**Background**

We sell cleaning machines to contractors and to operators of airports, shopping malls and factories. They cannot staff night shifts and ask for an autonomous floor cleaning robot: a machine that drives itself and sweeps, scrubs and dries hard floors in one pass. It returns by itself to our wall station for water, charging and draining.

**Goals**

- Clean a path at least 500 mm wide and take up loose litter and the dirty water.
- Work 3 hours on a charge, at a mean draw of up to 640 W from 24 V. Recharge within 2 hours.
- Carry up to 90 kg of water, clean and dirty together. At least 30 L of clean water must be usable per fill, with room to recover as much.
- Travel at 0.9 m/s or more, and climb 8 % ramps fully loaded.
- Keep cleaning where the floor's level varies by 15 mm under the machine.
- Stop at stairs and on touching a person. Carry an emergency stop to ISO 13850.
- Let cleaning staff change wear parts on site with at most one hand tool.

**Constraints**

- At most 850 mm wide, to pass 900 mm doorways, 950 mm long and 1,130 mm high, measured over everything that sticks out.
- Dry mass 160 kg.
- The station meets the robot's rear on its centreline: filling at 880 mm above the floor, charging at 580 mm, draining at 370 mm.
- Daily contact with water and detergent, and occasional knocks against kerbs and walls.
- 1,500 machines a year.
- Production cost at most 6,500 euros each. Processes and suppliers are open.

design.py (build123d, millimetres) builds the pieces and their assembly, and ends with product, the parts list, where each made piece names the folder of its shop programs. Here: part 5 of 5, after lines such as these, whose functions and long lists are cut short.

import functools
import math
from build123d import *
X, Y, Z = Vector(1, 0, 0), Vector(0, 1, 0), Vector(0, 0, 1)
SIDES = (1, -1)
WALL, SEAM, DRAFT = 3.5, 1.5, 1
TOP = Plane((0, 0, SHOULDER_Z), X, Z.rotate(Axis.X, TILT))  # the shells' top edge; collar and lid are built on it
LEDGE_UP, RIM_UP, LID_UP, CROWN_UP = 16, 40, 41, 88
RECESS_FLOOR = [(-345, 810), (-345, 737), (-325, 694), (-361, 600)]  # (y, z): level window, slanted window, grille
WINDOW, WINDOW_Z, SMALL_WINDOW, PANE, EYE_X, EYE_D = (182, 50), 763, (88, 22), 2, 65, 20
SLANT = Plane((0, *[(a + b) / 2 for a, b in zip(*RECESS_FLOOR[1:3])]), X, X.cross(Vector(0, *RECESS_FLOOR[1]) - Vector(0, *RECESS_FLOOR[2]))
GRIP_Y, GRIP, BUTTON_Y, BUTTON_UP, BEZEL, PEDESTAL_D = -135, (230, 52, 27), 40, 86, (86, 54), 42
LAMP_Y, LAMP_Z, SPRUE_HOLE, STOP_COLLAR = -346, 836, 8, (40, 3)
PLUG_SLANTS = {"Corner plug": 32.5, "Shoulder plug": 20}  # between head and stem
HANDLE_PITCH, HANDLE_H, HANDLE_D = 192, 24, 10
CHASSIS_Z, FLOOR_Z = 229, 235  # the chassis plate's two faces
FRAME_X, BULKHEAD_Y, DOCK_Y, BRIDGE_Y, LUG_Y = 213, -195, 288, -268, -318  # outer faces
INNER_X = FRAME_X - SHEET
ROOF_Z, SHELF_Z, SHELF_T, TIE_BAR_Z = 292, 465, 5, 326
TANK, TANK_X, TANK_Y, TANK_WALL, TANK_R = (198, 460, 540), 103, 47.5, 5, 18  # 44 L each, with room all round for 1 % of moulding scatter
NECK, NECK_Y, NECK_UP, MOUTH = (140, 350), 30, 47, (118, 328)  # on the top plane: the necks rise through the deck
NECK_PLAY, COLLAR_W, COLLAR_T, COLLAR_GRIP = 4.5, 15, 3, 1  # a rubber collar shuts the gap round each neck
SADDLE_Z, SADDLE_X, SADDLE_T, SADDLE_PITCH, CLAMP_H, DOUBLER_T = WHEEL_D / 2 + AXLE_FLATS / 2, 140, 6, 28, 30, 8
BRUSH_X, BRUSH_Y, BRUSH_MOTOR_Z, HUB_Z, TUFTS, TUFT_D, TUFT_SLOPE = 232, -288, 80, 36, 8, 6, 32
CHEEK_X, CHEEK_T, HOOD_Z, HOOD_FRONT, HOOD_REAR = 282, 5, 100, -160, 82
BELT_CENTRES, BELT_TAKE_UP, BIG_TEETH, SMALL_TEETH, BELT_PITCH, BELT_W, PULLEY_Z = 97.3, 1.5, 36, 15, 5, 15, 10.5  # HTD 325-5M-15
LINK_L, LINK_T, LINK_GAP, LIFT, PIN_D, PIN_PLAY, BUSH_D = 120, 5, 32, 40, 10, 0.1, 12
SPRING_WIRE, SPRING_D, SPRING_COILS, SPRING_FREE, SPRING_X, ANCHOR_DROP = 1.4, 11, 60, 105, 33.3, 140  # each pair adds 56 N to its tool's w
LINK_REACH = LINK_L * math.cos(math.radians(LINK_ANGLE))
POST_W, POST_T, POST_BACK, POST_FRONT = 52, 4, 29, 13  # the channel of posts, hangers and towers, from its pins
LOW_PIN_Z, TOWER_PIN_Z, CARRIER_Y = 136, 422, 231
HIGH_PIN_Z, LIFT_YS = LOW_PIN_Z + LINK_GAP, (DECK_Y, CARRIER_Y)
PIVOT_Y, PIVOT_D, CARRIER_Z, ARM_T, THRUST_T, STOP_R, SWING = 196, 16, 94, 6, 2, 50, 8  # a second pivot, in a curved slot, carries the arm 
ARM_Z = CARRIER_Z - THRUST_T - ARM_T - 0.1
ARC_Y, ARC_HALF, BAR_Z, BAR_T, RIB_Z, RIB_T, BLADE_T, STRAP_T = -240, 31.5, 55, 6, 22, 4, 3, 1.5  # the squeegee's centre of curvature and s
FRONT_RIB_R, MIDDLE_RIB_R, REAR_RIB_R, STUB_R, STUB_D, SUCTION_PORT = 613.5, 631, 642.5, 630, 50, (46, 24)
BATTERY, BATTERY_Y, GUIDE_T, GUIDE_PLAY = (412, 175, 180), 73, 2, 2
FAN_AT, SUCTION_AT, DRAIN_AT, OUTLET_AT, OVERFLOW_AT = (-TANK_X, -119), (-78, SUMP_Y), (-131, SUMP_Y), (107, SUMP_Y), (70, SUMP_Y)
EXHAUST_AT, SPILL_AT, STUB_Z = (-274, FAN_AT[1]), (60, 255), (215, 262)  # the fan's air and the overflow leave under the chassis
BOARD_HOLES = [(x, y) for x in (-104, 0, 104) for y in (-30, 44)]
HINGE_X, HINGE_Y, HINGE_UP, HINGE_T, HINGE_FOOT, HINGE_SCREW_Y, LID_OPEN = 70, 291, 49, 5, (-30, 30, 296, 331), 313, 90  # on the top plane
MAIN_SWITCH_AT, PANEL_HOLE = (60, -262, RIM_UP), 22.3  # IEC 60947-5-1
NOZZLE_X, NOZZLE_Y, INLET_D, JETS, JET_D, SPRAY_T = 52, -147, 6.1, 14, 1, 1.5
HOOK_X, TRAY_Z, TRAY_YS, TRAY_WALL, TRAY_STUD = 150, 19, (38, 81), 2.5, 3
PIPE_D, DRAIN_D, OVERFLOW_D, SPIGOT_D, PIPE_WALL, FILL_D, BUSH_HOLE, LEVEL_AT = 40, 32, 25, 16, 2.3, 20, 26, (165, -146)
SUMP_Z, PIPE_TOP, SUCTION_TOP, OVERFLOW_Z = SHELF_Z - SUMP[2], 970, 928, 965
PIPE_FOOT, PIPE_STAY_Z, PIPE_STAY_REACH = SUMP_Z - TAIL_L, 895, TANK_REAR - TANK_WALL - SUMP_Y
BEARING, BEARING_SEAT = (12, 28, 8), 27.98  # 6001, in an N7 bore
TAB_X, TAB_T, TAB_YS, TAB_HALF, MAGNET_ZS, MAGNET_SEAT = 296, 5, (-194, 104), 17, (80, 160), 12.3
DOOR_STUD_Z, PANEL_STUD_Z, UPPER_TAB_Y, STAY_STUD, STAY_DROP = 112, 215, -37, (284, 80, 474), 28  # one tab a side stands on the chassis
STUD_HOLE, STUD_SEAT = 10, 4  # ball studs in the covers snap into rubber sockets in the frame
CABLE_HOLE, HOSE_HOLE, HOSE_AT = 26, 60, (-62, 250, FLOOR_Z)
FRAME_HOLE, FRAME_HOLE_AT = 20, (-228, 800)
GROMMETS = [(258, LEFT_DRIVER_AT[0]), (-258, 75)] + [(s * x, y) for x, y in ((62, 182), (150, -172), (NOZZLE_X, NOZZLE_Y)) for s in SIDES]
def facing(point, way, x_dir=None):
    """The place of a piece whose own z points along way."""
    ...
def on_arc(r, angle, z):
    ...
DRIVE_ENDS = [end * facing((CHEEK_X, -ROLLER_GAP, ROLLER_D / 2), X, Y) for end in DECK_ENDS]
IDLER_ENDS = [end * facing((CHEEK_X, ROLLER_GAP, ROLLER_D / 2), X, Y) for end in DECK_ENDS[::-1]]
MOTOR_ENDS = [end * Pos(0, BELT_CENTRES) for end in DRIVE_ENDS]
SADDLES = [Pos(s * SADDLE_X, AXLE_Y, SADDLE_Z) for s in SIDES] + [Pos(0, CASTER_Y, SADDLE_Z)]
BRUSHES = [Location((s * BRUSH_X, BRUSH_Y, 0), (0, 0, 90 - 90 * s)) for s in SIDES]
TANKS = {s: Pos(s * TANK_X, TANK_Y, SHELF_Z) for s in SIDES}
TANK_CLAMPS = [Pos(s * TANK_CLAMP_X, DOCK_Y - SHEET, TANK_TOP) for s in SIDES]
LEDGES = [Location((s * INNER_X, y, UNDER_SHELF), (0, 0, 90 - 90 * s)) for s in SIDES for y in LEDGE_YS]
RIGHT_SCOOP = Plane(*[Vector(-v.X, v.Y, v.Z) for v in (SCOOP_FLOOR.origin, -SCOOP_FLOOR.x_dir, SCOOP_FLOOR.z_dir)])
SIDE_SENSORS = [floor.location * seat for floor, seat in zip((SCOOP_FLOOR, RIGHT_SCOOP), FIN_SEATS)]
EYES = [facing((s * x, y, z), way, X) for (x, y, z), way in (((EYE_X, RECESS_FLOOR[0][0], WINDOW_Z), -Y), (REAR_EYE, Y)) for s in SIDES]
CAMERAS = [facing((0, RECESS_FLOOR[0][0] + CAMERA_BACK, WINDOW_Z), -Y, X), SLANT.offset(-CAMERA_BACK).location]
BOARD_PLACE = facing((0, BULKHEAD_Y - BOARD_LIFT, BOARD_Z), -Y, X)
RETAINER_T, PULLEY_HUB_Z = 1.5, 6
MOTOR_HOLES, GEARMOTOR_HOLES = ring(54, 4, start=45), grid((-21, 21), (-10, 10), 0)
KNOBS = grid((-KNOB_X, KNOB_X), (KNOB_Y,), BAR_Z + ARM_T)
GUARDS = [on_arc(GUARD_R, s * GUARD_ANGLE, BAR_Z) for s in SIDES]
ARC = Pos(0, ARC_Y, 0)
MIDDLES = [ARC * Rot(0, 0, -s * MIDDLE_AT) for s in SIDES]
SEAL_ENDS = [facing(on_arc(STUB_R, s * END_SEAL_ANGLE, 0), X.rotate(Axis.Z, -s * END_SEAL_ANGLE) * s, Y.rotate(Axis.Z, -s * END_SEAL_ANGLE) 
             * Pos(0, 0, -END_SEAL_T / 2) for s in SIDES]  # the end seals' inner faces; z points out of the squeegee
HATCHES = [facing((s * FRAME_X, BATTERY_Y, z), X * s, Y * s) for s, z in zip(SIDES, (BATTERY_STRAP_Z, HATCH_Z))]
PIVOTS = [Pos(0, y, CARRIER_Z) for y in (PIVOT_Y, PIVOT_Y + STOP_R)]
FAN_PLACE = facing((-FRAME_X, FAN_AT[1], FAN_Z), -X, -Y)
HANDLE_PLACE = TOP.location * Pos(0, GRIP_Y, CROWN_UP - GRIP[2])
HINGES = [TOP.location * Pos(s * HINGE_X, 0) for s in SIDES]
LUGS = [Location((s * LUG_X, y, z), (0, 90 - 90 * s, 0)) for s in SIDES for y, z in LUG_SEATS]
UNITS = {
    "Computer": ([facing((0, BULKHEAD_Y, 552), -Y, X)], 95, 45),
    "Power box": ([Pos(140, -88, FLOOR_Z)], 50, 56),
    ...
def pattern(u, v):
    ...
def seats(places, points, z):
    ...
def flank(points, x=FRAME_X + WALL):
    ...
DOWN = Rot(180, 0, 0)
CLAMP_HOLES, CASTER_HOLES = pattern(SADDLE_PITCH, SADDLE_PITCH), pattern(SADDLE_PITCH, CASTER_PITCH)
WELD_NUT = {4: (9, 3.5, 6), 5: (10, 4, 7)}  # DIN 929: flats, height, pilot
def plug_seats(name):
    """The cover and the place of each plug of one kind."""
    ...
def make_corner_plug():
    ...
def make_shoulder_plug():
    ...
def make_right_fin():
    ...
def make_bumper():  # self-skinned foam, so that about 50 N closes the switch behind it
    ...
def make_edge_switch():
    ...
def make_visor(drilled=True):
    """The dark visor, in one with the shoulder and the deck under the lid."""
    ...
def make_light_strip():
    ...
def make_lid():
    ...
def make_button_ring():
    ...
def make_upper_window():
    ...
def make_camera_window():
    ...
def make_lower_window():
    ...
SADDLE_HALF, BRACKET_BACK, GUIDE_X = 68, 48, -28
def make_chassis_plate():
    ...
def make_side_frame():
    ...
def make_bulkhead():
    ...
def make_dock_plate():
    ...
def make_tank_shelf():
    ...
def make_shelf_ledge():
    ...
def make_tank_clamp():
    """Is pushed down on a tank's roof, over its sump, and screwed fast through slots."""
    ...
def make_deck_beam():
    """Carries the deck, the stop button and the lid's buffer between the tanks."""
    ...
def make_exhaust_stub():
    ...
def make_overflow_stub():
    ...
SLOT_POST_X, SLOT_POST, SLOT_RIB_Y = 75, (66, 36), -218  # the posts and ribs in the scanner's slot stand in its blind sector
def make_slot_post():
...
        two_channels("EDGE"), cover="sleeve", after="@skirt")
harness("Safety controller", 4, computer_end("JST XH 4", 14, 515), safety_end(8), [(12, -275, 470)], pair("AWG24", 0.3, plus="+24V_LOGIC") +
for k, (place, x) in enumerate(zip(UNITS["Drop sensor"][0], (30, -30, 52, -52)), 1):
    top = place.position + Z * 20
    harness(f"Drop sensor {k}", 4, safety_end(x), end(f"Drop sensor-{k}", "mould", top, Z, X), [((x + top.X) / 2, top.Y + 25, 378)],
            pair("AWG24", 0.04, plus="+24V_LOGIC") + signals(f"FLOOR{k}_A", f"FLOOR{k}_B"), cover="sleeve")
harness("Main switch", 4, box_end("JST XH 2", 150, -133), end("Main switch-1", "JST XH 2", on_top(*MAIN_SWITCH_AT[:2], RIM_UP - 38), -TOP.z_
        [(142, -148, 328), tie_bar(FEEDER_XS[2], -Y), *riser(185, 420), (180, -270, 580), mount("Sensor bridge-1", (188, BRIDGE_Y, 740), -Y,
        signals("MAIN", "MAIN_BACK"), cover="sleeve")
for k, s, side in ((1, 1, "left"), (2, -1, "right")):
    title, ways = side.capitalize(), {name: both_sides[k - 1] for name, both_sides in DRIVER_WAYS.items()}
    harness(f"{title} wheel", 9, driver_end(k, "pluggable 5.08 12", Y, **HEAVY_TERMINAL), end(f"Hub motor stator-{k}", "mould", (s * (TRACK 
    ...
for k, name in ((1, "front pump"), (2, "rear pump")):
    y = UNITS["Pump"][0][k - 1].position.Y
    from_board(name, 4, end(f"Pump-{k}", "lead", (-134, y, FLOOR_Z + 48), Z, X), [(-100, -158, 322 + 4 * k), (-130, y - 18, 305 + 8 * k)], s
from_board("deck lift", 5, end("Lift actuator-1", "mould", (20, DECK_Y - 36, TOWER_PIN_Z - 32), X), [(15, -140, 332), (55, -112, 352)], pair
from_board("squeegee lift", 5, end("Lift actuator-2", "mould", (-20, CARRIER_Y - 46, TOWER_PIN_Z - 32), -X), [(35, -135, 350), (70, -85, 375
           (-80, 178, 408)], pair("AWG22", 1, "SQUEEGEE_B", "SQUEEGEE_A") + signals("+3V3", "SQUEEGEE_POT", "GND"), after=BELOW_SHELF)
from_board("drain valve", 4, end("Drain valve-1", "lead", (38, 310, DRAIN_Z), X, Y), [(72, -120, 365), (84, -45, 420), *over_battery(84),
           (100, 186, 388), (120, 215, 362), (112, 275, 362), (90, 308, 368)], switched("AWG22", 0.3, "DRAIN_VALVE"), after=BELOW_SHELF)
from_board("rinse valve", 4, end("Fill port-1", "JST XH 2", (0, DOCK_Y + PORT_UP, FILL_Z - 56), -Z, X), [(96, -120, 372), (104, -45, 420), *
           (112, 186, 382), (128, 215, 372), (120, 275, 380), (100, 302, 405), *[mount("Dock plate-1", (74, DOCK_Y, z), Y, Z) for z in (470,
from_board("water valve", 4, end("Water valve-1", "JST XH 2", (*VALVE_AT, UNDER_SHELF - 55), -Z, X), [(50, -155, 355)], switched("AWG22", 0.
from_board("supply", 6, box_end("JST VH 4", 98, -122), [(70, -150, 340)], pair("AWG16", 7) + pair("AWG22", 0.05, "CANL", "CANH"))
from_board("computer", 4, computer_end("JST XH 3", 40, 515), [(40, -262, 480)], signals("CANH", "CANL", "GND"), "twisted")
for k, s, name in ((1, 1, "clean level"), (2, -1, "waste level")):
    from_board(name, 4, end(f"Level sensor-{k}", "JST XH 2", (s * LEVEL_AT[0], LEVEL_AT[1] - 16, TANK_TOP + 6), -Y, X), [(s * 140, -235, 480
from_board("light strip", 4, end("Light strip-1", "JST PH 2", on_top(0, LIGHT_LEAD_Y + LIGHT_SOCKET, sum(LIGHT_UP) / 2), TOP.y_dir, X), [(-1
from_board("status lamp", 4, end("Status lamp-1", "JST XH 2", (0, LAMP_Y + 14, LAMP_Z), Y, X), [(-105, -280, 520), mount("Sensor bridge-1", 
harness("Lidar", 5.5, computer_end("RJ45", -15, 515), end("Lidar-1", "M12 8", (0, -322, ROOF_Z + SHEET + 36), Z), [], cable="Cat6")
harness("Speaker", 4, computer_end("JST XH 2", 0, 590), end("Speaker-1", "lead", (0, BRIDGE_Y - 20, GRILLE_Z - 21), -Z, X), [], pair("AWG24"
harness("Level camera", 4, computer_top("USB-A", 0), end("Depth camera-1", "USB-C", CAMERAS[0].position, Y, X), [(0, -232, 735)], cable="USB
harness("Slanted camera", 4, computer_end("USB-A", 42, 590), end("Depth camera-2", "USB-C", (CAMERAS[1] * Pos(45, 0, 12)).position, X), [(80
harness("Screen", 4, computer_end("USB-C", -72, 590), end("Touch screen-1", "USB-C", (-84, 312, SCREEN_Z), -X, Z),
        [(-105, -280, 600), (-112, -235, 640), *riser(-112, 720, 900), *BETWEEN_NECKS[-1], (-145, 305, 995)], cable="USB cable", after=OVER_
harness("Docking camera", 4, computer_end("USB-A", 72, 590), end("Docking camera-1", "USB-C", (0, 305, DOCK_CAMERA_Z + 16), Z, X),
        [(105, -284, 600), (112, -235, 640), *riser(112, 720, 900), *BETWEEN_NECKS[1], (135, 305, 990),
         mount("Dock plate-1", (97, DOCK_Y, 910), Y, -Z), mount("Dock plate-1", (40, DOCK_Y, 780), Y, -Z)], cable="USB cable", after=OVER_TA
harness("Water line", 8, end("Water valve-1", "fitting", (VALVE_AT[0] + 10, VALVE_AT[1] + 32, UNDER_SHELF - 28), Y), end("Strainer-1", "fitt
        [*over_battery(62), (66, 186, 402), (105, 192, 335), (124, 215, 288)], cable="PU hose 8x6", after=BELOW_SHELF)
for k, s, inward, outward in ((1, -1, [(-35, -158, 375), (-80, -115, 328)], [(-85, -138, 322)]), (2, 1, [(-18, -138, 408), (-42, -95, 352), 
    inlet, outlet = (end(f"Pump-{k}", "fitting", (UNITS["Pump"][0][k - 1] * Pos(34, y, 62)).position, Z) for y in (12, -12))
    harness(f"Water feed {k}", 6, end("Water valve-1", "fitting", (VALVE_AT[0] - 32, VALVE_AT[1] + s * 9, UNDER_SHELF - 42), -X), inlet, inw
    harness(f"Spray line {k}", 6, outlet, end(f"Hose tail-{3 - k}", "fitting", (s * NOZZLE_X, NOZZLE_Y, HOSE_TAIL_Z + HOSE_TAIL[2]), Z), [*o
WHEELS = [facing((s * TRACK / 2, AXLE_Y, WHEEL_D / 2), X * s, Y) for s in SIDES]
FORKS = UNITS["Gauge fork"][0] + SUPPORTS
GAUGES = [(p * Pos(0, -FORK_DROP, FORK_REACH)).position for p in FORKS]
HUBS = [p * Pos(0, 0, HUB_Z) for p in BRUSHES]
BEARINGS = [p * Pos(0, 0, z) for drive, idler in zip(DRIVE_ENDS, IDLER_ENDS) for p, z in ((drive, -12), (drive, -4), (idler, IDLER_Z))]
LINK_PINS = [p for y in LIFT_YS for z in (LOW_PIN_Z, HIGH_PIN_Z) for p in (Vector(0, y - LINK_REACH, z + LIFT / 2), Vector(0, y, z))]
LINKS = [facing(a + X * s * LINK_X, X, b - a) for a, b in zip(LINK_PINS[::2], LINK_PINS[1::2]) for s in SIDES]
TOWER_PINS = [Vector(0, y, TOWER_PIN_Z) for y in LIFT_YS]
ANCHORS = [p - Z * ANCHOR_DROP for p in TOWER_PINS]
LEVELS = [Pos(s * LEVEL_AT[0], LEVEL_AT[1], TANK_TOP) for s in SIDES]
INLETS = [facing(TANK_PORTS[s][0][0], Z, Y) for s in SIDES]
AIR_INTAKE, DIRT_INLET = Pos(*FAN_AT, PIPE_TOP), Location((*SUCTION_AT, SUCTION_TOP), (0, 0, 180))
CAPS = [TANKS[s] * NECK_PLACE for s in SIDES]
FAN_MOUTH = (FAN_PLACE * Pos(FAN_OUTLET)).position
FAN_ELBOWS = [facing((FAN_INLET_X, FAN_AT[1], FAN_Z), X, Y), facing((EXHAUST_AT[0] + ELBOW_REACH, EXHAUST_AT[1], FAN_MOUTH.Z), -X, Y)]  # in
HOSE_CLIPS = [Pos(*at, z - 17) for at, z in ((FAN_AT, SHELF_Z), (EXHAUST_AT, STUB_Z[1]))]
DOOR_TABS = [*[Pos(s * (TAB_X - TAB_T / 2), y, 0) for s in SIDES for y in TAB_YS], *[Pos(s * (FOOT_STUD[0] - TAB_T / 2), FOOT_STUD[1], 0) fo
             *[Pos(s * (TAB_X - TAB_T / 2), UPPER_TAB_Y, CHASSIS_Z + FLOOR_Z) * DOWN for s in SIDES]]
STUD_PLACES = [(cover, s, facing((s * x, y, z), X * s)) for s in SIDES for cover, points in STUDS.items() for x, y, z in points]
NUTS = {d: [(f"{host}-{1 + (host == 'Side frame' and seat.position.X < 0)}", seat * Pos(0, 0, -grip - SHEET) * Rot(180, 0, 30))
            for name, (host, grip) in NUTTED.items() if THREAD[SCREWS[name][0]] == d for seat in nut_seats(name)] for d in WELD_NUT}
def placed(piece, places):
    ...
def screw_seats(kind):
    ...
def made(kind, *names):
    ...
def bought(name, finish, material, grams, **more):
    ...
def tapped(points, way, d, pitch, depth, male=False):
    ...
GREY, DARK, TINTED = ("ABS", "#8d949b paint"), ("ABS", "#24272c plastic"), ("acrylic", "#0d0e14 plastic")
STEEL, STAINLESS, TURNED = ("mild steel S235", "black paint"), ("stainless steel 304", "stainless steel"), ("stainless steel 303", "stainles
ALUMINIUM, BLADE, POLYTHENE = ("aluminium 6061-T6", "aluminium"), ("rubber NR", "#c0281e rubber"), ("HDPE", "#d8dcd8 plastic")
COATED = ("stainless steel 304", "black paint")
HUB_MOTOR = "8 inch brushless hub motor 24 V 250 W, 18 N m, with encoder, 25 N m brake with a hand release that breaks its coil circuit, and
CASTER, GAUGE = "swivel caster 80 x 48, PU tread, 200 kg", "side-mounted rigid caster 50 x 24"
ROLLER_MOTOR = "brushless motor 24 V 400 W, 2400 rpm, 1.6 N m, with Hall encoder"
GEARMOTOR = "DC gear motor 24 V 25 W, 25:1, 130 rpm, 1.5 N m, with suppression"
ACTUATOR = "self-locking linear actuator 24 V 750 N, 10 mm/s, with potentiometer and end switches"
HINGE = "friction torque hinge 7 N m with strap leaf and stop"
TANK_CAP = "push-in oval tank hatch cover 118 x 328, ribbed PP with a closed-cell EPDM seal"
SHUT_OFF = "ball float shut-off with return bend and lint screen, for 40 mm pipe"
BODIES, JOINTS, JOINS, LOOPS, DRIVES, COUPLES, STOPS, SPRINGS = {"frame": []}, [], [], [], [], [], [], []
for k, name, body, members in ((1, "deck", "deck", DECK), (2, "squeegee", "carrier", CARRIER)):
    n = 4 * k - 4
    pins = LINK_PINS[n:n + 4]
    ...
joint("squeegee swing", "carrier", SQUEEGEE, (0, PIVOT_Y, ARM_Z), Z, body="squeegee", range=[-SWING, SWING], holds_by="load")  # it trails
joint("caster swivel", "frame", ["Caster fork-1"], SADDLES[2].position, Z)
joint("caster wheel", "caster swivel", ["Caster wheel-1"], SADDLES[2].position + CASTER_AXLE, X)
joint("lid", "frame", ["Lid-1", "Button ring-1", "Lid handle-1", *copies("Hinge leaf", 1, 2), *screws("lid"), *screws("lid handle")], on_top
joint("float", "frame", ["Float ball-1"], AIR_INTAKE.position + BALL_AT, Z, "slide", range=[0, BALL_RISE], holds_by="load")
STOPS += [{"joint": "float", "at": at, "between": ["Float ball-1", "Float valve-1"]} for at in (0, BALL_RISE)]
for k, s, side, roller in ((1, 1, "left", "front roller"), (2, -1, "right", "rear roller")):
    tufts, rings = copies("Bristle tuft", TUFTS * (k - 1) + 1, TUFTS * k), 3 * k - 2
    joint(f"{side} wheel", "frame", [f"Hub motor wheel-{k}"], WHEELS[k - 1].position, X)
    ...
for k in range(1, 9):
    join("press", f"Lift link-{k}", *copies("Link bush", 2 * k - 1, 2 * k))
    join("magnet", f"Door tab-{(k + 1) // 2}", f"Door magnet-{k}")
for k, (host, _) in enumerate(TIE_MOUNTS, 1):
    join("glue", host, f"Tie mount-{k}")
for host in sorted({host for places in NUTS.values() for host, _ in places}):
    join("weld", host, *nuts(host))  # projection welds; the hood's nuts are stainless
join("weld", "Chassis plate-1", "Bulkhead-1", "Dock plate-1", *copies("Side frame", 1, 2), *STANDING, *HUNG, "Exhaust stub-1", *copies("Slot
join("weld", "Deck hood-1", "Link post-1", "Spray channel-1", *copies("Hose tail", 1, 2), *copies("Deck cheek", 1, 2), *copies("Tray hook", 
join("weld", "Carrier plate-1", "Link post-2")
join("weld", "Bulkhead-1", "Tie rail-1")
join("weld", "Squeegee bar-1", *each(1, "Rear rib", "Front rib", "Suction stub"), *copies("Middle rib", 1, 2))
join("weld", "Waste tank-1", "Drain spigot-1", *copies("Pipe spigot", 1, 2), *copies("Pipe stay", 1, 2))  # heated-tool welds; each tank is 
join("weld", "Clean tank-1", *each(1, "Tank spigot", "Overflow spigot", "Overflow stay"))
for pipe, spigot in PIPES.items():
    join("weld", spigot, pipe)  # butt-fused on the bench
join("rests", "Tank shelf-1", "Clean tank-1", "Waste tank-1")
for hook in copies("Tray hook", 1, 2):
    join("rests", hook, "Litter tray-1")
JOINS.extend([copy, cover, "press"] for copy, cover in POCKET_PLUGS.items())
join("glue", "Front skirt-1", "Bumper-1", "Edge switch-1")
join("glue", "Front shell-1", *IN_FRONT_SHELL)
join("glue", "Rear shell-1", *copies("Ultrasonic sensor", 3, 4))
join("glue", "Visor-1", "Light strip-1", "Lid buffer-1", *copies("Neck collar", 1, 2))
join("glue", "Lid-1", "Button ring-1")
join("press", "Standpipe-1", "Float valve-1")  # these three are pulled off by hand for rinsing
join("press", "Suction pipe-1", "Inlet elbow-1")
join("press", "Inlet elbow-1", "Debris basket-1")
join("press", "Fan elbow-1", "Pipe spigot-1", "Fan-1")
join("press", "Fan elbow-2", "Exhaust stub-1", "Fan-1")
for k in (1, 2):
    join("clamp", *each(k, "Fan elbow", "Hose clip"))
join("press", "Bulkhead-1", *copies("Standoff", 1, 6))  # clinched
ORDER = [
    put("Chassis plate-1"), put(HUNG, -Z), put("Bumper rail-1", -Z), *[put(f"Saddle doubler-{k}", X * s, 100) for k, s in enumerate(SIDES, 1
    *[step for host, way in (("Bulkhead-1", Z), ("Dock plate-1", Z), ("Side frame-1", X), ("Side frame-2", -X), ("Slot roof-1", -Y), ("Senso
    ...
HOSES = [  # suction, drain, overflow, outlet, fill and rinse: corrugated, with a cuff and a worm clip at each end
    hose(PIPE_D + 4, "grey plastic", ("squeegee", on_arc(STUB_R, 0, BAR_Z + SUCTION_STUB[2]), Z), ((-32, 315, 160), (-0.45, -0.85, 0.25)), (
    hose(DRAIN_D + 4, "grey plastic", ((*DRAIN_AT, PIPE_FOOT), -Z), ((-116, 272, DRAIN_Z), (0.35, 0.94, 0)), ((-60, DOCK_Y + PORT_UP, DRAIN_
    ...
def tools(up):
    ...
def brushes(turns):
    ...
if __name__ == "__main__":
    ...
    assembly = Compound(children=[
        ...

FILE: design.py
        RIGHT_SCOOP.location * make_right_fin(),  # Right fin-1
        *placed(make_corner_plug(), [p for _, p in plug_seats("Corner plug")]),  # Corner plug
        *placed(make_shoulder_plug(), [p for _, p in plug_seats("Shoulder plug")]),  # Shoulder plug
        Location() * make_bumper(),  # Bumper-1
        TOP.location * make_visor(),  # Visor-1
        TOP.location * make_lid(),  # Lid-1
        TOP.location * Pos(0, BUTTON_Y, CROWN_UP) * make_button_ring(),  # Button ring-1
        facing((0, RECESS_FLOOR[0][0], WINDOW_Z), -Y, X) * make_upper_window(),  # Upper window-1
        facing((0, RECESS_FLOOR[0][0], WINDOW_Z), -Y, X) * make_camera_window(),  # Camera window-1
        SLANT.location * make_lower_window(),  # Lower window-1
        Location() * make_chassis_plate(),  # Chassis plate-1
        *placed(make_side_frame(), [Pos(), Pos(-FRAME_X - INNER_X, 0, 0)]),  # Side frame
        Location() * make_bulkhead(),  # Bulkhead-1
        Location() * make_dock_plate(),  # Dock plate-1
        Location() * make_tank_shelf(),  # Tank shelf-1
        *placed(make_shelf_ledge(), LEDGES),  # Shelf ledge
        *placed(make_tank_clamp(), TANK_CLAMPS),  # Tank clamp
        Location() * make_deck_beam(),  # Deck beam-1
        Pos(*EXHAUST_AT, STUB_Z[0]) * make_exhaust_stub(),  # Exhaust stub-1
        Pos(*SPILL_AT, STUB_Z[0]) * make_overflow_stub(),  # Overflow stub-1
        *placed(make_slot_post(), [Pos(s * SLOT_POST_X, BULKHEAD_Y, 0) for s in SIDES]),  # Slot post
        *placed(make_slot_rib(), [Location((0, SLOT_RIB_Y, 0), (0, 0, turn)) for turn in (0, 180)]),  # Slot rib
        Location() * make_slot_roof(),  # Slot roof-1
        Location() * make_sensor_bridge(),  # Sensor bridge-1
        TIE_RAIL * make_tie_rail(),  # Tie rail-1
        *placed(make_shell_lug(), LUGS),  # Shell lug
        Location() * make_camera_bracket(),  # Camera bracket-1
        *placed(make_saddle(), SADDLES),  # Saddle
        *placed(make_axle_clamp(), SADDLES[:2]),  # Axle clamp
        *placed(make_brush_bracket(), BRUSHES),  # Brush bracket
        Location() * make_bumper_rail(),  # Bumper rail-1
        *placed(make_door_tab(), DOOR_TABS),  # Door tab
        *placed(make_cover_stay(), [Location((s * STAY_STUD[0], *STAY_STUD[1:]), (0, 0, 90 - 90 * s)) for s in SIDES]),  # Cover stay
        *placed(make_battery_guide(), [Location((GUIDE_X, BATTERY_Y, FLOOR_Z), (0, 0, turn)) for turn in (0, 180)]),  # Battery guide
        HATCHES[0] * make_battery_strap(),  # Battery strap-1
        HATCHES[1] * make_battery_hatch(),  # Battery hatch-1
        *placed(make_battery_pad(), [p * DOWN for p in HATCHES]),  # Battery pad
        *placed(make_saddle_doubler(), [p * Pos(0, 0, SADDLE_T) for p in SADDLES[:2]]),  # Saddle doubler
        *placed(make_float_spring(), [facing(p + X * s * SPRING_X - Z * HOOK_R, Z, Y) for p in ANCHORS for s in SIDES]),  # Float spring
        Location() * make_spray_channel(),  # Spray channel-1
        *placed(make_hose_tail(), [Pos(s * NOZZLE_X, NOZZLE_Y, HOSE_TAIL_Z) for s in SIDES]),  # Hose tail
        *placed(make_bearing_retainer(), DRIVE_ENDS),  # Bearing retainer
        *placed(make_end_seal(), SEAL_ENDS),  # End seal
        *placed(make_end_plate(), SEAL_ENDS),  # End plate
        *placed(make_end_strap(), SEAL_ENDS),  # End strap

        *placed(make_link_hanger(), [Location((0, y - LINK_REACH, HIGH_PIN_Z + LIFT / 2), turn) for y, turn in zip(LIFT_YS, ((180, 0, 0), (0, 180, 0)))]),  # Link hanger
        *placed(make_link_post(), [Location((0, y, LOW_PIN_Z), (0, 0, turn)) for y, turn in zip(LIFT_YS, (0, 180))]),  # Link post
        *placed(make_actuator_tower(), [Location((0, y, TOWER_PIN_Z), (0, 0, 180)) for y in LIFT_YS]),  # Actuator tower
        *placed(make_lift_link(), LINKS),  # Lift link
        *placed(make_link_pin(), [facing(p, X, Z) for p in LINK_PINS]),  # Link pin
        *placed(make_tower_pin(), [facing(p, X, Z) for p in TOWER_PINS]),  # Tower pin
        Location() * make_deck_hood(),  # Deck hood-1
        *placed(make_deck_cheek(), DRIVE_ENDS),  # Deck cheek
        *placed(make_idler_plate(), IDLER_ENDS),  # Idler plate
        *placed(make_idler_stub(), IDLER_ENDS),  # Idler stub
        *placed(make_idler_hub(), IDLER_ENDS),  # Idler hub
        *placed(make_bearing_housing(), DRIVE_ENDS),  # Bearing housing
        *placed(make_roller_spindle(), DRIVE_ENDS),  # Roller spindle
        *placed(make_belt_cover(), DRIVE_ENDS),  # Belt cover
        *placed(make_tray_hook(), [Pos(s * HOOK_X, 0, 0) for s in SIDES]),  # Tray hook
        Location() * make_litter_tray(),  # Litter tray-1
        *placed(make_brush_hub(), HUBS),  # Brush hub
        ARC * make_squeegee_bar(),  # Squeegee bar-1
        ARC * make_rear_rib(),  # Rear rib-1
        *placed(make_middle_rib(), MIDDLES),  # Middle rib
        ARC * make_front_rib(),  # Front rib-1
        ARC * make_rear_strap(),  # Rear strap-1
        ARC * make_front_strap(),  # Front strap-1
        ARC * make_rear_blade(),  # Rear blade-1
        *placed(make_middle_blade(), MIDDLES),  # Middle blade
        *placed(make_middle_strap(), MIDDLES),  # Middle strap
        ARC * make_front_blade(),  # Front blade-1
        Pos(on_arc(STUB_R, 0, BAR_Z)) * make_suction_stub(),  # Suction stub-1
        Location() * make_carrier_plate(),  # Carrier plate-1
        Location() * make_swing_arm(),  # Swing arm-1
        *placed(make_swing_pivot(), PIVOTS),  # Swing pivot
        TANKS[1] * make_clean_tank(),  # Clean tank-1
        TANKS[-1] * make_waste_tank(),  # Waste tank-1
        Pos(*FAN_AT, SHELF_Z + TANK_WALL) * make_standpipe(),  # Standpipe-1
        Pos(*SUCTION_AT, SUMP_Z + TANK_WALL) * make_suction_pipe(),  # Suction pipe-1
        Pos(*OVERFLOW_AT, SUMP_Z + TANK_WALL) * make_overflow_pipe(),  # Overflow pipe-1
        *placed(make_neck_collar(), seats([TOP.location], [(s * TANK_X, NECK_Y) for s in SIDES], RIM_UP - WALL - COLLAR_T)),  # Neck collar
        BOARD_PLACE * make_control_board(),  # Control board-1
        *placed(make_hub_motor_stator(), WHEELS),  # Hub motor stator
        *placed(make_hub_motor_wheel(), WHEELS),  # Hub motor wheel
        *placed(make_brake_lever(), WHEELS),  # Brake lever
        SADDLES[2] * make_caster_plate(),  # Caster plate-1
        SADDLES[2] * make_caster_fork(),  # Caster fork-1
        SADDLES[2] * facing(CASTER_AXLE, X) * make_caster_wheel(),  # Caster wheel-1
        *placed(make_gauge_fork(), FORKS),  # Gauge fork
        *placed(make_gauge_wheel(), [facing(p, X) for p in GAUGES]),  # Gauge wheel
        *placed(make_roller_motor(), [p * Pos(0, 0, -CHEEK_T) for p in MOTOR_ENDS]),  # Roller motor
        *placed(make_roller_motor_rotor(), [p * Pos(0, 0, -CHEEK_T) for p in MOTOR_ENDS]),  # Roller motor rotor
        *placed(make_roller_pulley(), DRIVE_ENDS),  # Roller pulley
        *placed(make_motor_pulley(), MOTOR_ENDS),  # Motor pulley
        *placed(make_toothed_belt(), DRIVE_ENDS),  # Toothed belt
        *placed(make_roller_brush(), DRIVE_ENDS),  # Roller brush
        *placed(make_bearing_inner_ring(), BEARINGS),  # Bearing inner ring
        *placed(make_bearing_outer_ring(), BEARINGS),  # Bearing outer ring
        *placed(make_lip_seal(), [p * Pos(0, 0, -18.5) for p in DRIVE_ENDS]),  # Lip seal
        *placed(make_idler_seal(), [p * Pos(0, 0, IDLER_Z + BEARING[2]) for p in IDLER_ENDS]),  # Idler seal
        *placed(make_drive_pin(), [p * facing((-18, 0, DOG_Z), X) for p in DRIVE_ENDS + IDLER_ENDS]),  # Drive pin
        *placed(make_brush_gearmotor(), [p * Pos(0, 0, BRUSH_MOTOR_Z) for p in BRUSHES]),  # Brush gearmotor
        *placed(make_brush_shaft(), [p * Pos(0, 0, BRUSH_MOTOR_Z) * DOWN for p in BRUSHES]),  # Brush shaft
        *placed(make_bristle_tuft(), [hub * p for hub in HUBS for p in TUFT_PLACES]),  # Bristle tuft
        *placed(make_lift_actuator(), [Pos(p) for p in TOWER_PINS]),  # Lift actuator
        *placed(make_actuator_rod(), [Pos(p) for p in TOWER_PINS]),  # Actuator rod
        *placed(make_spring_anchor(), [facing(p + X * s * POST_W / 2, X * s) for p in ANCHORS for s in SIDES]),  # Spring anchor
        *placed(make_link_bush(), [facing(p + X * s * (LINK_X - LINK_T / 2), X * s) for k in range(4) for s in SIDES for p in LINK_PINS[2 * k:2 * k + 2]]),  # Link bush
        *placed(make_e_clip(), [facing(p + X * s * (grip + 0.05), X * s, -Z) for pins, grip in ((LINK_PINS, LINK_GRIP), (TOWER_PINS, TOWER_GRIP)) for p in pins for s in SIDES]),  # E-clip
        *placed(make_thrust_washer(), [p * Pos(0, 0, z - CARRIER_Z) for z in (ARM_Z - THRUST_T - 0.05, ARM_Z + ARM_T + 0.05) for p in PIVOTS]),  # Thrust washer
        *placed(make_guard_wheel(), [Pos(p + Z * 12.5) for p in GUARDS]),  # Guard wheel
        *placed(make_shoulder_screw(), [Pos(p) for p in GUARDS]),  # Shoulder screw
        *placed(make_hand_knob(), [Pos(p) for p in KNOBS]),  # Hand knob
        *placed(make_grommet(), [Pos(*p, FLOOR_Z) for p in GROMMETS]),  # Grommet
        Pos(HOSE_AT) * make_hose_grommet(),  # Hose grommet-1
        *placed(make_frame_grommet(), flank([FRAME_HOLE_AT], FRAME_X)),  # Frame grommet
        TOP.location * Pos(0, GRIP_Y, RIM_UP) * make_lid_buffer(),  # Lid buffer-1
        *placed(make_tank_bush(), LEVELS + INLETS),  # Tank bush
        *placed(make_pipe_spigot(), [Pos(*FAN_AT, SHELF_Z), Pos(*SUCTION_AT, SUMP_Z)]),  # Pipe spigot
        Pos(*OUTLET_AT, SUMP_Z) * make_tank_spigot(),  # Tank spigot-1
        Pos(*DRAIN_AT, SUMP_Z) * make_drain_spigot(),  # Drain spigot-1
        Pos(*OVERFLOW_AT, SUMP_Z) * make_overflow_spigot(),  # Overflow spigot-1
        *placed(make_pipe_stay(), [Location((*FAN_AT, PIPE_STAY_Z), (0, 0, 180)), Pos(*SUCTION_AT, PIPE_STAY_Z)]),  # Pipe stay
        Pos(*OVERFLOW_AT, PIPE_STAY_Z) * make_overflow_stay(),  # Overflow stay-1
        *placed(make_fan_elbow(), FAN_ELBOWS),  # Fan elbow
        *placed(make_hose_clip(), HOSE_CLIPS),  # Hose clip
        HANDLE_PLACE * make_lid_handle(),  # Lid handle-1
        INLETS[0] * make_fill_elbow(),  # Fill elbow-1
        INLETS[1] * make_rinse_nozzle(),  # Rinse nozzle-1
        TOP.location * Pos(MAIN_SWITCH_AT) * make_main_switch(),  # Main switch-1
        *placed(make_tank_cap(), CAPS),  # Tank cap
        *placed(make_cap_seal(), CAPS),  # Cap seal
        AIR_INTAKE * make_float_valve(),  # Float valve-1
        AIR_INTAKE * Pos(BALL_AT) * make_float_ball(),  # Float ball-1
        DIRT_INLET * make_inlet_elbow(),  # Inlet elbow-1
        DIRT_INLET * BASKET_SEAT * make_debris_basket(),  # Debris basket-1
        *placed(make_level_sensor(), LEVELS),  # Level sensor
        Pos(0, BATTERY_Y, FLOOR_Z) * make_battery(),  # Battery-1
        *placed(make_computer(), UNITS["Computer"][0]),  # Computer
        *placed(make_motor_driver(), UNITS["Motor driver"][0]),  # Motor driver
        *placed(make_power_box(), UNITS["Power box"][0]),  # Power box
        *placed(make_pump(), UNITS["Pump"][0]),  # Pump
        *placed(make_lidar(), UNITS["Lidar"][0]),  # Lidar
        *placed(make_depth_camera(), CAMERAS),  # Depth camera
        *placed(make_ultrasonic_sensor(), EYES),  # Ultrasonic sensor
        *placed(make_side_sensor(), SIDE_SENSORS),  # Side sensor
        *placed(make_cliff_sensor(), UNITS["Cliff sensor"][0]),  # Cliff sensor
        *placed(make_drop_sensor(), UNITS["Drop sensor"][0]),  # Drop sensor
        *placed(make_safety_controller(), UNITS["Safety controller"][0]),  # Safety controller
        *placed(make_strainer(), UNITS["Strainer"][0]),  # Strainer
        *placed(make_speaker(), UNITS["Speaker"][0]),  # Speaker
        FAN_PLACE * make_fan(),  # Fan-1
        *placed(make_water_valve(), UNITS["Water valve"][0]),  # Water valve
        *placed(make_drain_valve(), UNITS["Drain valve"][0]),  # Drain valve
        *placed(make_charge_contacts(), UNITS["Charge contacts"][0]),  # Charge contacts
        *placed(make_fill_port(), UNITS["Fill port"][0]),  # Fill port
        *placed(make_touch_screen(), UNITS["Touch screen"][0]),  # Touch screen
        *placed(make_docking_camera(), UNITS["Docking camera"][0]),  # Docking camera
        facing((0, LAMP_Y, LAMP_Z), -Y) * make_status_lamp(),  # Status lamp-1
        Location() * make_light_strip(),  # Light strip-1
        Location() * make_edge_switch(),  # Edge switch-1
        TOP.location * Pos(0, BUTTON_Y, BUTTON_UP) * make_stop_button(),  # Stop button-1
        TOP.location * Pos(0, BUTTON_Y, BUTTON_UP) * make_stop_collar(),  # Stop collar-1
        *placed(make_button_nut(), [TOP.location * Pos(p) * Pos(0, 0, -WALL) for p in ((0, BUTTON_Y, BUTTON_UP), MAIN_SWITCH_AT)]),  # Button nut
        *placed(make_hinge_base(), HINGES),  # Hinge base
        *placed(make_hinge_leaf(), HINGES),  # Hinge leaf
        *placed(make_door_magnet(), [facing((s * TAB_X, y, z), X * s) for s in SIDES for y in TAB_YS for z in MAGNET_ZS]),  # Door magnet
        *placed(make_ball_stud(), [p * Pos(0, 0, STUD_SEAT) * DOWN for _, _, p in STUD_PLACES]),  # Ball stud
        *placed(make_stud_socket(), [p for _, _, p in STUD_PLACES]),  # Stud socket
        *placed(make_thumb_screw(), screw_seats("Thumb screw")),  # Thumb screw
        *placed(make_tie_mount(), [p for _, p in TIE_MOUNTS]),  # Tie mount
        *placed(make_standoff(), seats([BOARD_PLACE], BOARD_HOLES, -10)),  # Standoff
        *placed(make_lock_nut(), seats(SADDLES[:2], CLAMP_HOLES, SADDLE_T + DOUBLER_T) + seats(SADDLES[2:], CASTER_HOLES, SADDLE_T)),  # Lock nut
        *placed(make_screw_m3x6(), screw_seats("Screw M3x6")),  # Screw M3x6
        *placed(make_screw_m4x8(), screw_seats("Screw M4x8")),  # Screw M4x8
        *placed(make_screw_m4x10(), screw_seats("Screw M4x10")),  # Screw M4x10
        *placed(make_screw_m4x12(), screw_seats("Screw M4x12")),  # Screw M4x12
        *placed(make_screw_m5x12(), screw_seats("Screw M5x12")),  # Screw M5x12
        *placed(make_screw_m6x12(), screw_seats("Screw M6x12")),  # Screw M6x12
        *placed(make_screw_m8x20(), screw_seats("Screw M8x20")),  # Screw M8x20
        *placed(make_screw_m8x55(), screw_seats("Screw M8x55")),  # Screw M8x55
        *placed(make_cover_screw(), screw_seats("Cover screw")),  # Cover screw
        *placed(make_tapping_screw(), screw_seats("Tapping screw")),  # Tapping screw
        *placed(make_set_screw_m4(), screw_seats("Set screw M4")),  # Set screw M4
        *placed(make_set_screw_m5(), screw_seats("Set screw M5")),  # Set screw M5
        *placed(make_weld_nut_m4(), [p for _, p in NUTS[4]]),  # Weld nut M4
        *placed(make_weld_nut_m5(), [p for _, p in NUTS[5]]),  # Weld nut M5
    ])
    product = {
        "name": "AgiBot C5 autonomous floor scrubber robot",
        "yearly": 1500,
        "pieces": {
            **made(GREY, "Front shell", "Left shell", "Right shell", "Rear shell", "Left panel", "Right panel", "Left door", "Right door",
                   "Front skirt"),
            **made(DARK, "Left band", "Right band", "Left fin", "Right fin", "Belt cover"),
            **made(("foam", "black rubber"), "Bumper", "Battery pad"),
            **made(("ABS", "#0b0c12 paint"), "Visor"),
            **made(("ABS", "#35373b paint"), "Lid"),
            **made(ALUMINIUM, "Button ring", "Axle clamp", "Bearing housing"),
            **made(TINTED, "Upper window", "Camera window", "Lower window"),
            **made(STEEL, "Chassis plate", "Bulkhead", "Dock plate", "Tank shelf", "Slot roof", "Sensor bridge", "Tie rail",
                   "Shell lug", "Camera bracket", "Brush bracket", "Door tab", "Battery guide", "Battery hatch", "Link hanger", "Actuator tower",
                   "Shelf ledge", "Tank clamp", "Deck beam", "Exhaust stub", "Overflow stub", "Slot post", "Slot rib", "Bumper rail", "Cover stay", "Battery strap"),
            **made(("structural steel S355", "black paint"), "Side frame", "Saddle", "Saddle doubler"),
            **made(STAINLESS, "Float spring", "Spray channel", "Hose tail", "Bearing retainer", "Link post", "Lift link", "Link pin", "Tower pin",
                   "Deck hood", "Deck cheek", "Idler plate", "Tray hook", "Rear strap", "Middle strap", "Front strap", "End strap", "Carrier plate", "Swing arm"),
            **made(("TPE", "black rubber"), *PLUG_SLANTS),
            **made(("rubber EPDM", "black rubber"), "Neck collar"),
            **made(TURNED, "Idler stub", "Idler hub", "Roller spindle", "Swing pivot"),
            **made(("PP", "dark grey plastic"), "Litter tray"),
            **made(("PP", "black plastic"), "Brush hub"),
            **made(COATED, "Squeegee bar", "Rear rib", "Middle rib", "Front rib", "End plate", "Suction stub"),
            **made(BLADE, "Rear blade", "Middle blade", "Front blade", "End seal"),
            **made(POLYTHENE, "Clean tank", "Waste tank", "Standpipe", "Suction pipe", "Overflow pipe"),
            **made(("FR4", "green"), "Control board"),
            "Hub motor stator": bought(HUB_MOTOR, "steel", "steel", 3400),
            "Hub motor wheel": bought(HUB_MOTOR, "dark grey plastic", "aluminium", 3600),
            "Brake lever": bought(HUB_MOTOR, "zinc steel", "steel", 85),
            "Caster plate": bought(CASTER, "zinc steel", "steel", 250),
            "Caster fork": bought(CASTER, "zinc steel", "steel", 400),
            "Caster wheel": bought(CASTER, "dark grey plastic", "PA6", 350),
            "Gauge fork": bought(GAUGE, "stainless steel", "stainless steel", 80),
            "Gauge wheel": bought(GAUGE, "dark grey plastic", "PA6", 50),

            "Roller motor": bought(ROLLER_MOTOR, "black paint", "aluminium", 2100, threads=tapped(MOTOR_HOLES, -Z, 5, 0.8, 11)),
            "Roller motor rotor": bought(ROLLER_MOTOR, "steel", "steel", 1300),
            "Roller pulley": bought("timing pulley HTD 5M, 36 teeth, 15 wide, bore 12", "aluminium", "aluminium", 120, threads=tapped([(6, 0, PULLEY_Z + 9)], X, 5, 0.8, 22)),
            "Motor pulley": bought("timing pulley HTD 5M, 15 teeth, 15 wide, with hub and flanges, bore 10", "aluminium", "aluminium", 25, threads=tapped([(5, 0, PULLEY_HUB_Z)], X, 4, 0.7, 5)),
            "Toothed belt": bought("toothed belt HTD 325-5M-15", "black rubber", "rubber", 25),
            "Roller brush": bought("roller brush 90 x 550, nylon bristles on a PP core", "#202226 plastic", "PP", 1200),
            "Bearing inner ring": {"bought": "BEARING 6001"},
            "Bearing outer ring": {"bought": "BEARING 6001"},
            "Lip seal": bought("shaft seal 15 x 24 x 5 NBR", "black rubber", "rubber NBR", 3),
            "Idler seal": bought("shaft seal 16 x 28 x 7 NBR", "black rubber", "rubber NBR", 5),
            "Drive pin": {"bought": "ISO2338 6x36", "finish": "stainless steel"},
            "Brush gearmotor": bought(GEARMOTOR, "zinc steel", "steel", 1170, threads=tapped(GEARMOTOR_HOLES, Z, 5, 0.8, 11)),
            "Brush shaft": bought(GEARMOTOR, "stainless steel", "stainless steel", 30, threads=tapped([(0, 0, BRUSH_SHAFT_L)], -Z, 5, 0.8, 12)),
            "Bristle tuft": bought(f"tuft of 0.6 mm nylon bristles, {TUFT_D} x {TUFT_L}", "black plastic", "PA6", 3),
            "Lift actuator": bought(ACTUATOR, "aluminium", "aluminium", 1100),
            "Actuator rod": bought(ACTUATOR, "chrome", "steel", 250),
            "Spring anchor": bought("grooved post for tension springs, M4", "stainless steel", "stainless steel", 6, threads=tapped([(0, 0, 0)], -Z, 4, 0.7, POST_T, True)),
            "Link bush": bought("flanged plain bearing 10 x 12 x 6", "#3a3a3a plastic", "acetal (POM)", 1),
            "E-clip": {"bought": "DIN6799 8", "finish": "stainless steel", "flexible": True},
            "Thrust washer": bought("thrust washer 16 x 38 x 2", "white plastic", "acetal (POM)", 3),
            "Guard wheel": bought("guard roller 50 x 25, bore 8", "black plastic", "PA6", 50),
            "Shoulder screw": bought("shoulder screw ISO 7379 8 x 25 M6", "stainless steel", "stainless steel", 17, threads=tapped([(0, 0, 0)], -Z, 6, 1, 11, True)),
            "Hand knob": bought("star knob 32 with stud M6 x 12", "black plastic", "PA6", 22, threads=tapped([(0, 0, 0)], -Z, 6, 1, 12, True)),
            "Grommet": bought("grommet 20 x 26 x 6", "black rubber", "rubber EPDM", 4),
            "Hose grommet": bought("grommet 54 x 60 x 6", "black rubber", "rubber EPDM", 10),
            "Frame grommet": bought("grommet 14 x 20 x 3", "black rubber", "rubber EPDM", 2),
            "Lid buffer": bought("self-adhesive conical rubber buffer 25", "black rubber", "rubber EPDM", 12),
            "Tank bush": bought("sealing bush 20 x 26 x 5", "black rubber", "rubber EPDM", 4),
            **{name: bought(f"PE weld-on tank fitting with {d} mm hose barb", "white plastic", "HDPE", grams)
               for name, d, grams in (("Pipe spigot", PIPE_D, 15), ("Drain spigot", DRAIN_D, 12), ("Overflow spigot", OVERFLOW_D, 10), ("Tank spigot", SPIGOT_D, 6))},
            **{name: bought(f"PE stand-off pipe ring {d} mm", "white plastic", "HDPE", 15) for name, d in (("Pipe stay", PIPE_D), ("Overflow stay", OVERFLOW_D))},
            "Fan elbow": bought("rubber hose elbow 90 degrees, bore 40", "black rubber", "rubber EPDM", 50),
            "Hose clip": bought("worm-drive hose clip DIN 3017 32-50 x 9", "stainless steel", "stainless steel", 20),
            "Lid handle": bought("bow handle 10 x 192, M5", "black paint", "aluminium", 45, threads=tapped([(s * HANDLE_PITCH / 2, 0, 0) for s in SIDES], Z, 5, 0.8, 10)),
            "Fill elbow": bought("hose elbow 16 mm with 20 mm stem", "white plastic", "PP", 15),
            "Rinse nozzle": bought("tank rinsing nozzle with 16 mm hose elbow", "white plastic", "PP", 20),
            "Main switch": bought("rotary selector switch 22 mm, 24 V 3 A", "black plastic", "PA6", 45, threads=tapped([(0, 0, 0)], -Z, 22, 1, 14, True)),
            "Tank cap": bought(TANK_CAP, "blue plastic", "PP", 250),
            "Cap seal": bought(TANK_CAP, "black rubber", "EPDM foam", 5),
            "Float valve": bought(SHUT_OFF, "white plastic", "PP", 70),
            "Float ball": bought(SHUT_OFF, "white plastic", "PP", 16),
            "Inlet elbow": bought("rubber elbow 90 degrees for 40 mm pipe", "black rubber", "rubber EPDM", 40),
            "Debris basket": bought("push-on debris basket 64 x 110, 2 mm mesh, for 40 mm pipe", "yellow plastic", "PP", 35),
            "Level sensor": bought("float level sensor, high and low, 500 long, resistor-coded", "white plastic", "PP", 120),
            "Battery": bought("LiFePO4 battery 24 V 80 Ah with BMS protection, thermistor, CAN port, dock pilot input, 100 A load fuse and 60 A charge fuse", "#1d3557 plastic", "ABS", 20000),
            "Computer": bought("fanless industrial computer 24 V 45 W with IMU and radio", "aluminium", "aluminium", 1400),
            "Motor driver": bought("two-channel brushless motor driver 24 V 2 x 30 A, CAN, monitored brake output, two sensor inputs, two-channel safe direction input", "black paint", "aluminium", 650),
            "Power box": bought("power distribution box 24 V 100 A: safety contactor, safety relay for the stop button, branch fuses", "black plastic", "PA6-GF30 V0", 1100),
            "Pump": bought("diaphragm pump 24 V 12 W, 400 ml/min", "black plastic", "PA6", 380),
            "Lidar": bought("2D lidar 25 m, Ethernet with power, 4 W", "#2a2c30 plastic", "aluminium", 300),
            "Depth camera": bought("stereo depth camera, USB, 3 W", "aluminium", "aluminium", 75, threads=tapped([(*p, 0) for p in pattern(22.5, 0)], Z, 3, 0.5, 6)),
            "Ultrasonic sensor": bought("sealed ultrasonic range sensor 20 mm, 5 V 0.1 W, serial", "#15171b plastic", "ABS", 12),
            "Side sensor": bought("multi-zone time-of-flight range sensor 5 V 0.25 W, serial", "black plastic", "PC", 8),
            "Cliff sensor": bought("sealed time-of-flight floor sensor 5 V 0.2 W, serial", "black plastic", "PC", 18),
            "Drop sensor": bought("time-of-flight floor sensor 1 m, 24 V 1 W, with two safety outputs and moulded lead", "black plastic", "PC", 35),
            "Safety controller": bought("safety controller 24 V 3 W: five two-channel inputs, two two-channel outputs, CAN", "yellow plastic", "PA6", 160),
            "Speaker": bought("boxed speaker 4 ohm 5 W", "black plastic", "ABS", 130),
            "Fan": bought("brushless suction fan 24 V 350 W, 16 kPa, for wet air, with CAN speed control and muffler", "zinc steel", "aluminium", 2200),
            "Water valve": bought("solenoid valve 24 V 7 W with two outlets", "black plastic", "PA6", 260),
            "Strainer": bought("water strainer with self-closing bowl", "dark grey plastic", "PP", 150),
            "Drain valve": bought("motorised ball valve DN25 24 V 5 W, self-closing, with hand knob", "dark grey plastic", "PVC", 520),
            "Charge contacts": bought("two-pole charging contact plate 60 A with pilot switch and thermistor", "black plastic", "PA6-GF30 V0", 500),
            "Fill port": bought("docking fill port with check valve and 24 V 7 W diverter valve", "black plastic", "acetal (POM)", 330),
            "Touch screen": bought("7 inch touch screen in a sealed housing, USB-C, 4 W", "black plastic", "PC", 700),
            "Docking camera": bought("docking camera, USB, 1 W", "black plastic", "ABS", 45),
            "Status lamp": bought("panel LED 8 mm, green, 24 V 10 mA", "green plastic", "PC", 2),
            "Light strip": bought("flexible LED light strip, blue, 24 V 6 W", "#4f74ff plastic", "PVC", 25),
            "Edge switch": bought("ribbon safety edge switch 12 mm, four-wire, with moulded lead", "black rubber", "rubber EPDM", 40),
            "Stop button": bought("emergency stop button 22 mm, 2 NC", "red plastic", "PA6", 55, threads=tapped([(0, 0, 0)], -Z, 22, 1, 14, True)),
            "Stop collar": bought("yellow collar 40 x 3 for a 22 mm emergency stop button", "yellow plastic", "PA6", 3),
            "Button nut": bought("knurled panel ring M22 x 1", "black plastic", "PA6", 3, threads=tapped([(0, 0, 0)], -Z, 22, 1, 5)),
            "Hinge base": bought(HINGE, "black paint", "steel", 200),
            "Hinge leaf": bought(HINGE, "black paint", "steel", 260),
            "Door magnet": {"bought": "MAGNET 12x5"},
            "Ball stud": bought("ball stud 7 with 4.2 x 11 thread for plastics", "stainless steel", "stainless steel", 5, threads=tapped([(0, 0, 0)], -Z, 4.2, -1.4, 11, True)),
            "Stud socket": bought("rubber socket grommet 5 x 10 x 5 for ball studs", "black rubber", "rubber EPDM", 1),
            "Thumb screw": bought("knurled thumb screw DIN 464 M5 x 12 with nylon patch", "stainless steel", "stainless steel", 16, threads=tapped([(0, 0, 0)], -Z, 5, 0.8, 12, True)),
            "Tie mount": bought("adhesive cable tie mount 19 x 19", "white plastic", "PA6", 1),
            "Standoff": {"bought": "STANDOFF M3x10"},
            "Lock nut": {"bought": "ISO7040 M8", "finish": "stainless steel"},
            "Screw M3x6": {"bought": "ISO4762 M3x6", "finish": "stainless steel"},
            "Screw M4x8": {"bought": "ISO4762 M4x8", "finish": "stainless steel"},
            "Screw M4x10": {"bought": "ISO4762 M4x10", "finish": "stainless steel"},
            "Screw M4x12": {"bought": "ISO4762 M4x12", "finish": "stainless steel"},
            "Screw M5x12": {"bought": "ISO4762 M5x12", "finish": "stainless steel"},
            "Screw M6x12": {"bought": "ISO4762 M6x12", "finish": "stainless steel"},
            "Screw M8x20": {"bought": "ISO4762 M8x20", "finish": "stainless steel"},
            "Screw M8x55": {"bought": "ISO4762 M8x55", "finish": "stainless steel"},
            "Cover screw": {"bought": "ISO7380 M5x10", "finish": "blackened steel"},
            "Tapping screw": {"bought": "TAPPING 4.2x19", "finish": "stainless steel"},
            "Set screw M4": {"bought": "ISO4026 M4x6", "finish": "stainless steel"},
            "Set screw M5": {"bought": "ISO4026 M5x8", "finish": "stainless steel"},
            "Weld nut M4": bought("weld nut DIN 929 M4", "steel", "steel", 1.3, threads=tapped([(0, 0, -0.6)], Z, 4, 0.7, WELD_NUT[4][1] + 0.6)),
            "Weld nut M5": bought("weld nut DIN 929 M5", "steel", "steel", 1.7, threads=tapped([(0, 0, -0.6)], Z, 5, 0.8, WELD_NUT[5][1] + 0.6)),
        },
        "bodies": BODIES, "joints": JOINTS, "joins": JOINS, "loops": LOOPS, "couples": COUPLES, "drives": DRIVES,
        "springs": SPRINGS,
        "stops": [*STOPS, *[{"joint": "squeegee swing", "at": s * SWING, "between": ["Swing arm-1", "Swing pivot-2"]} for s in SIDES],
                  {"joint": "lid", "at": 0, "between": ["Lid-1", "Lid buffer-1"]},
                  {"joint": "lid", "at": LID_OPEN, "between": ["Hinge leaf-1", "Hinge base-1"]}],
        "rolls": {"along": -Y, "wheels": [["left wheel", "Hub motor wheel-1"], ["right wheel", "Hub motor wheel-2"], ["caster wheel", "Caster wheel-1"]]},
        "tools": [{"on": "Tank shelf-1", "at": [0, TANK_Y, SHELF_Z], "payload_kg": 90}],
        "carries": [{"on": ["Tank shelf-1"], "newtons": 890}],  # both tanks full
        "harnesses": HARNESSES,
        "cables": HOSES,
        "order": ORDER,
        "show": [{"move": tools(1), "seconds": 0.8},
                 {"move": {**tools(0), **brushes(1)}, "light": True, "seconds": 0.8},
                 {"move": {"roll": 400, "squeegee swing": 6, **brushes(3)}, "seconds": 1.5, "steady": True},
                 {"move": {"roll": 800, "squeegee swing": -6, **brushes(5)}, "seconds": 1.5, "steady": True},
                 {"move": {"squeegee swing": 0, "lid": 65}, "seconds": 1},
                 {"move": {**tools(1), "lid": 0}, "seconds": 1}],
        "spec": {"size": [None, None, 1130], "grams": 160000, "volts": 24, "watts": 640, "run_hours": 3,
                 "flows": [{"of": "water", "bar": 0, "in": (INLETS[0] * Pos(25, 0, ELBOW_L)).position, "out": [*OUTLET_AT, PIPE_FOOT + 5], "bore": 10},
                           {"of": "air", "bar": 0, "in": [*SUCTION_AT, PIPE_FOOT + 5], "out": FAN_MOUTH + X * 5, "open": {"float": 0}, "shut": {"float": BALL_RISE}, "bore": 20}]},
    }
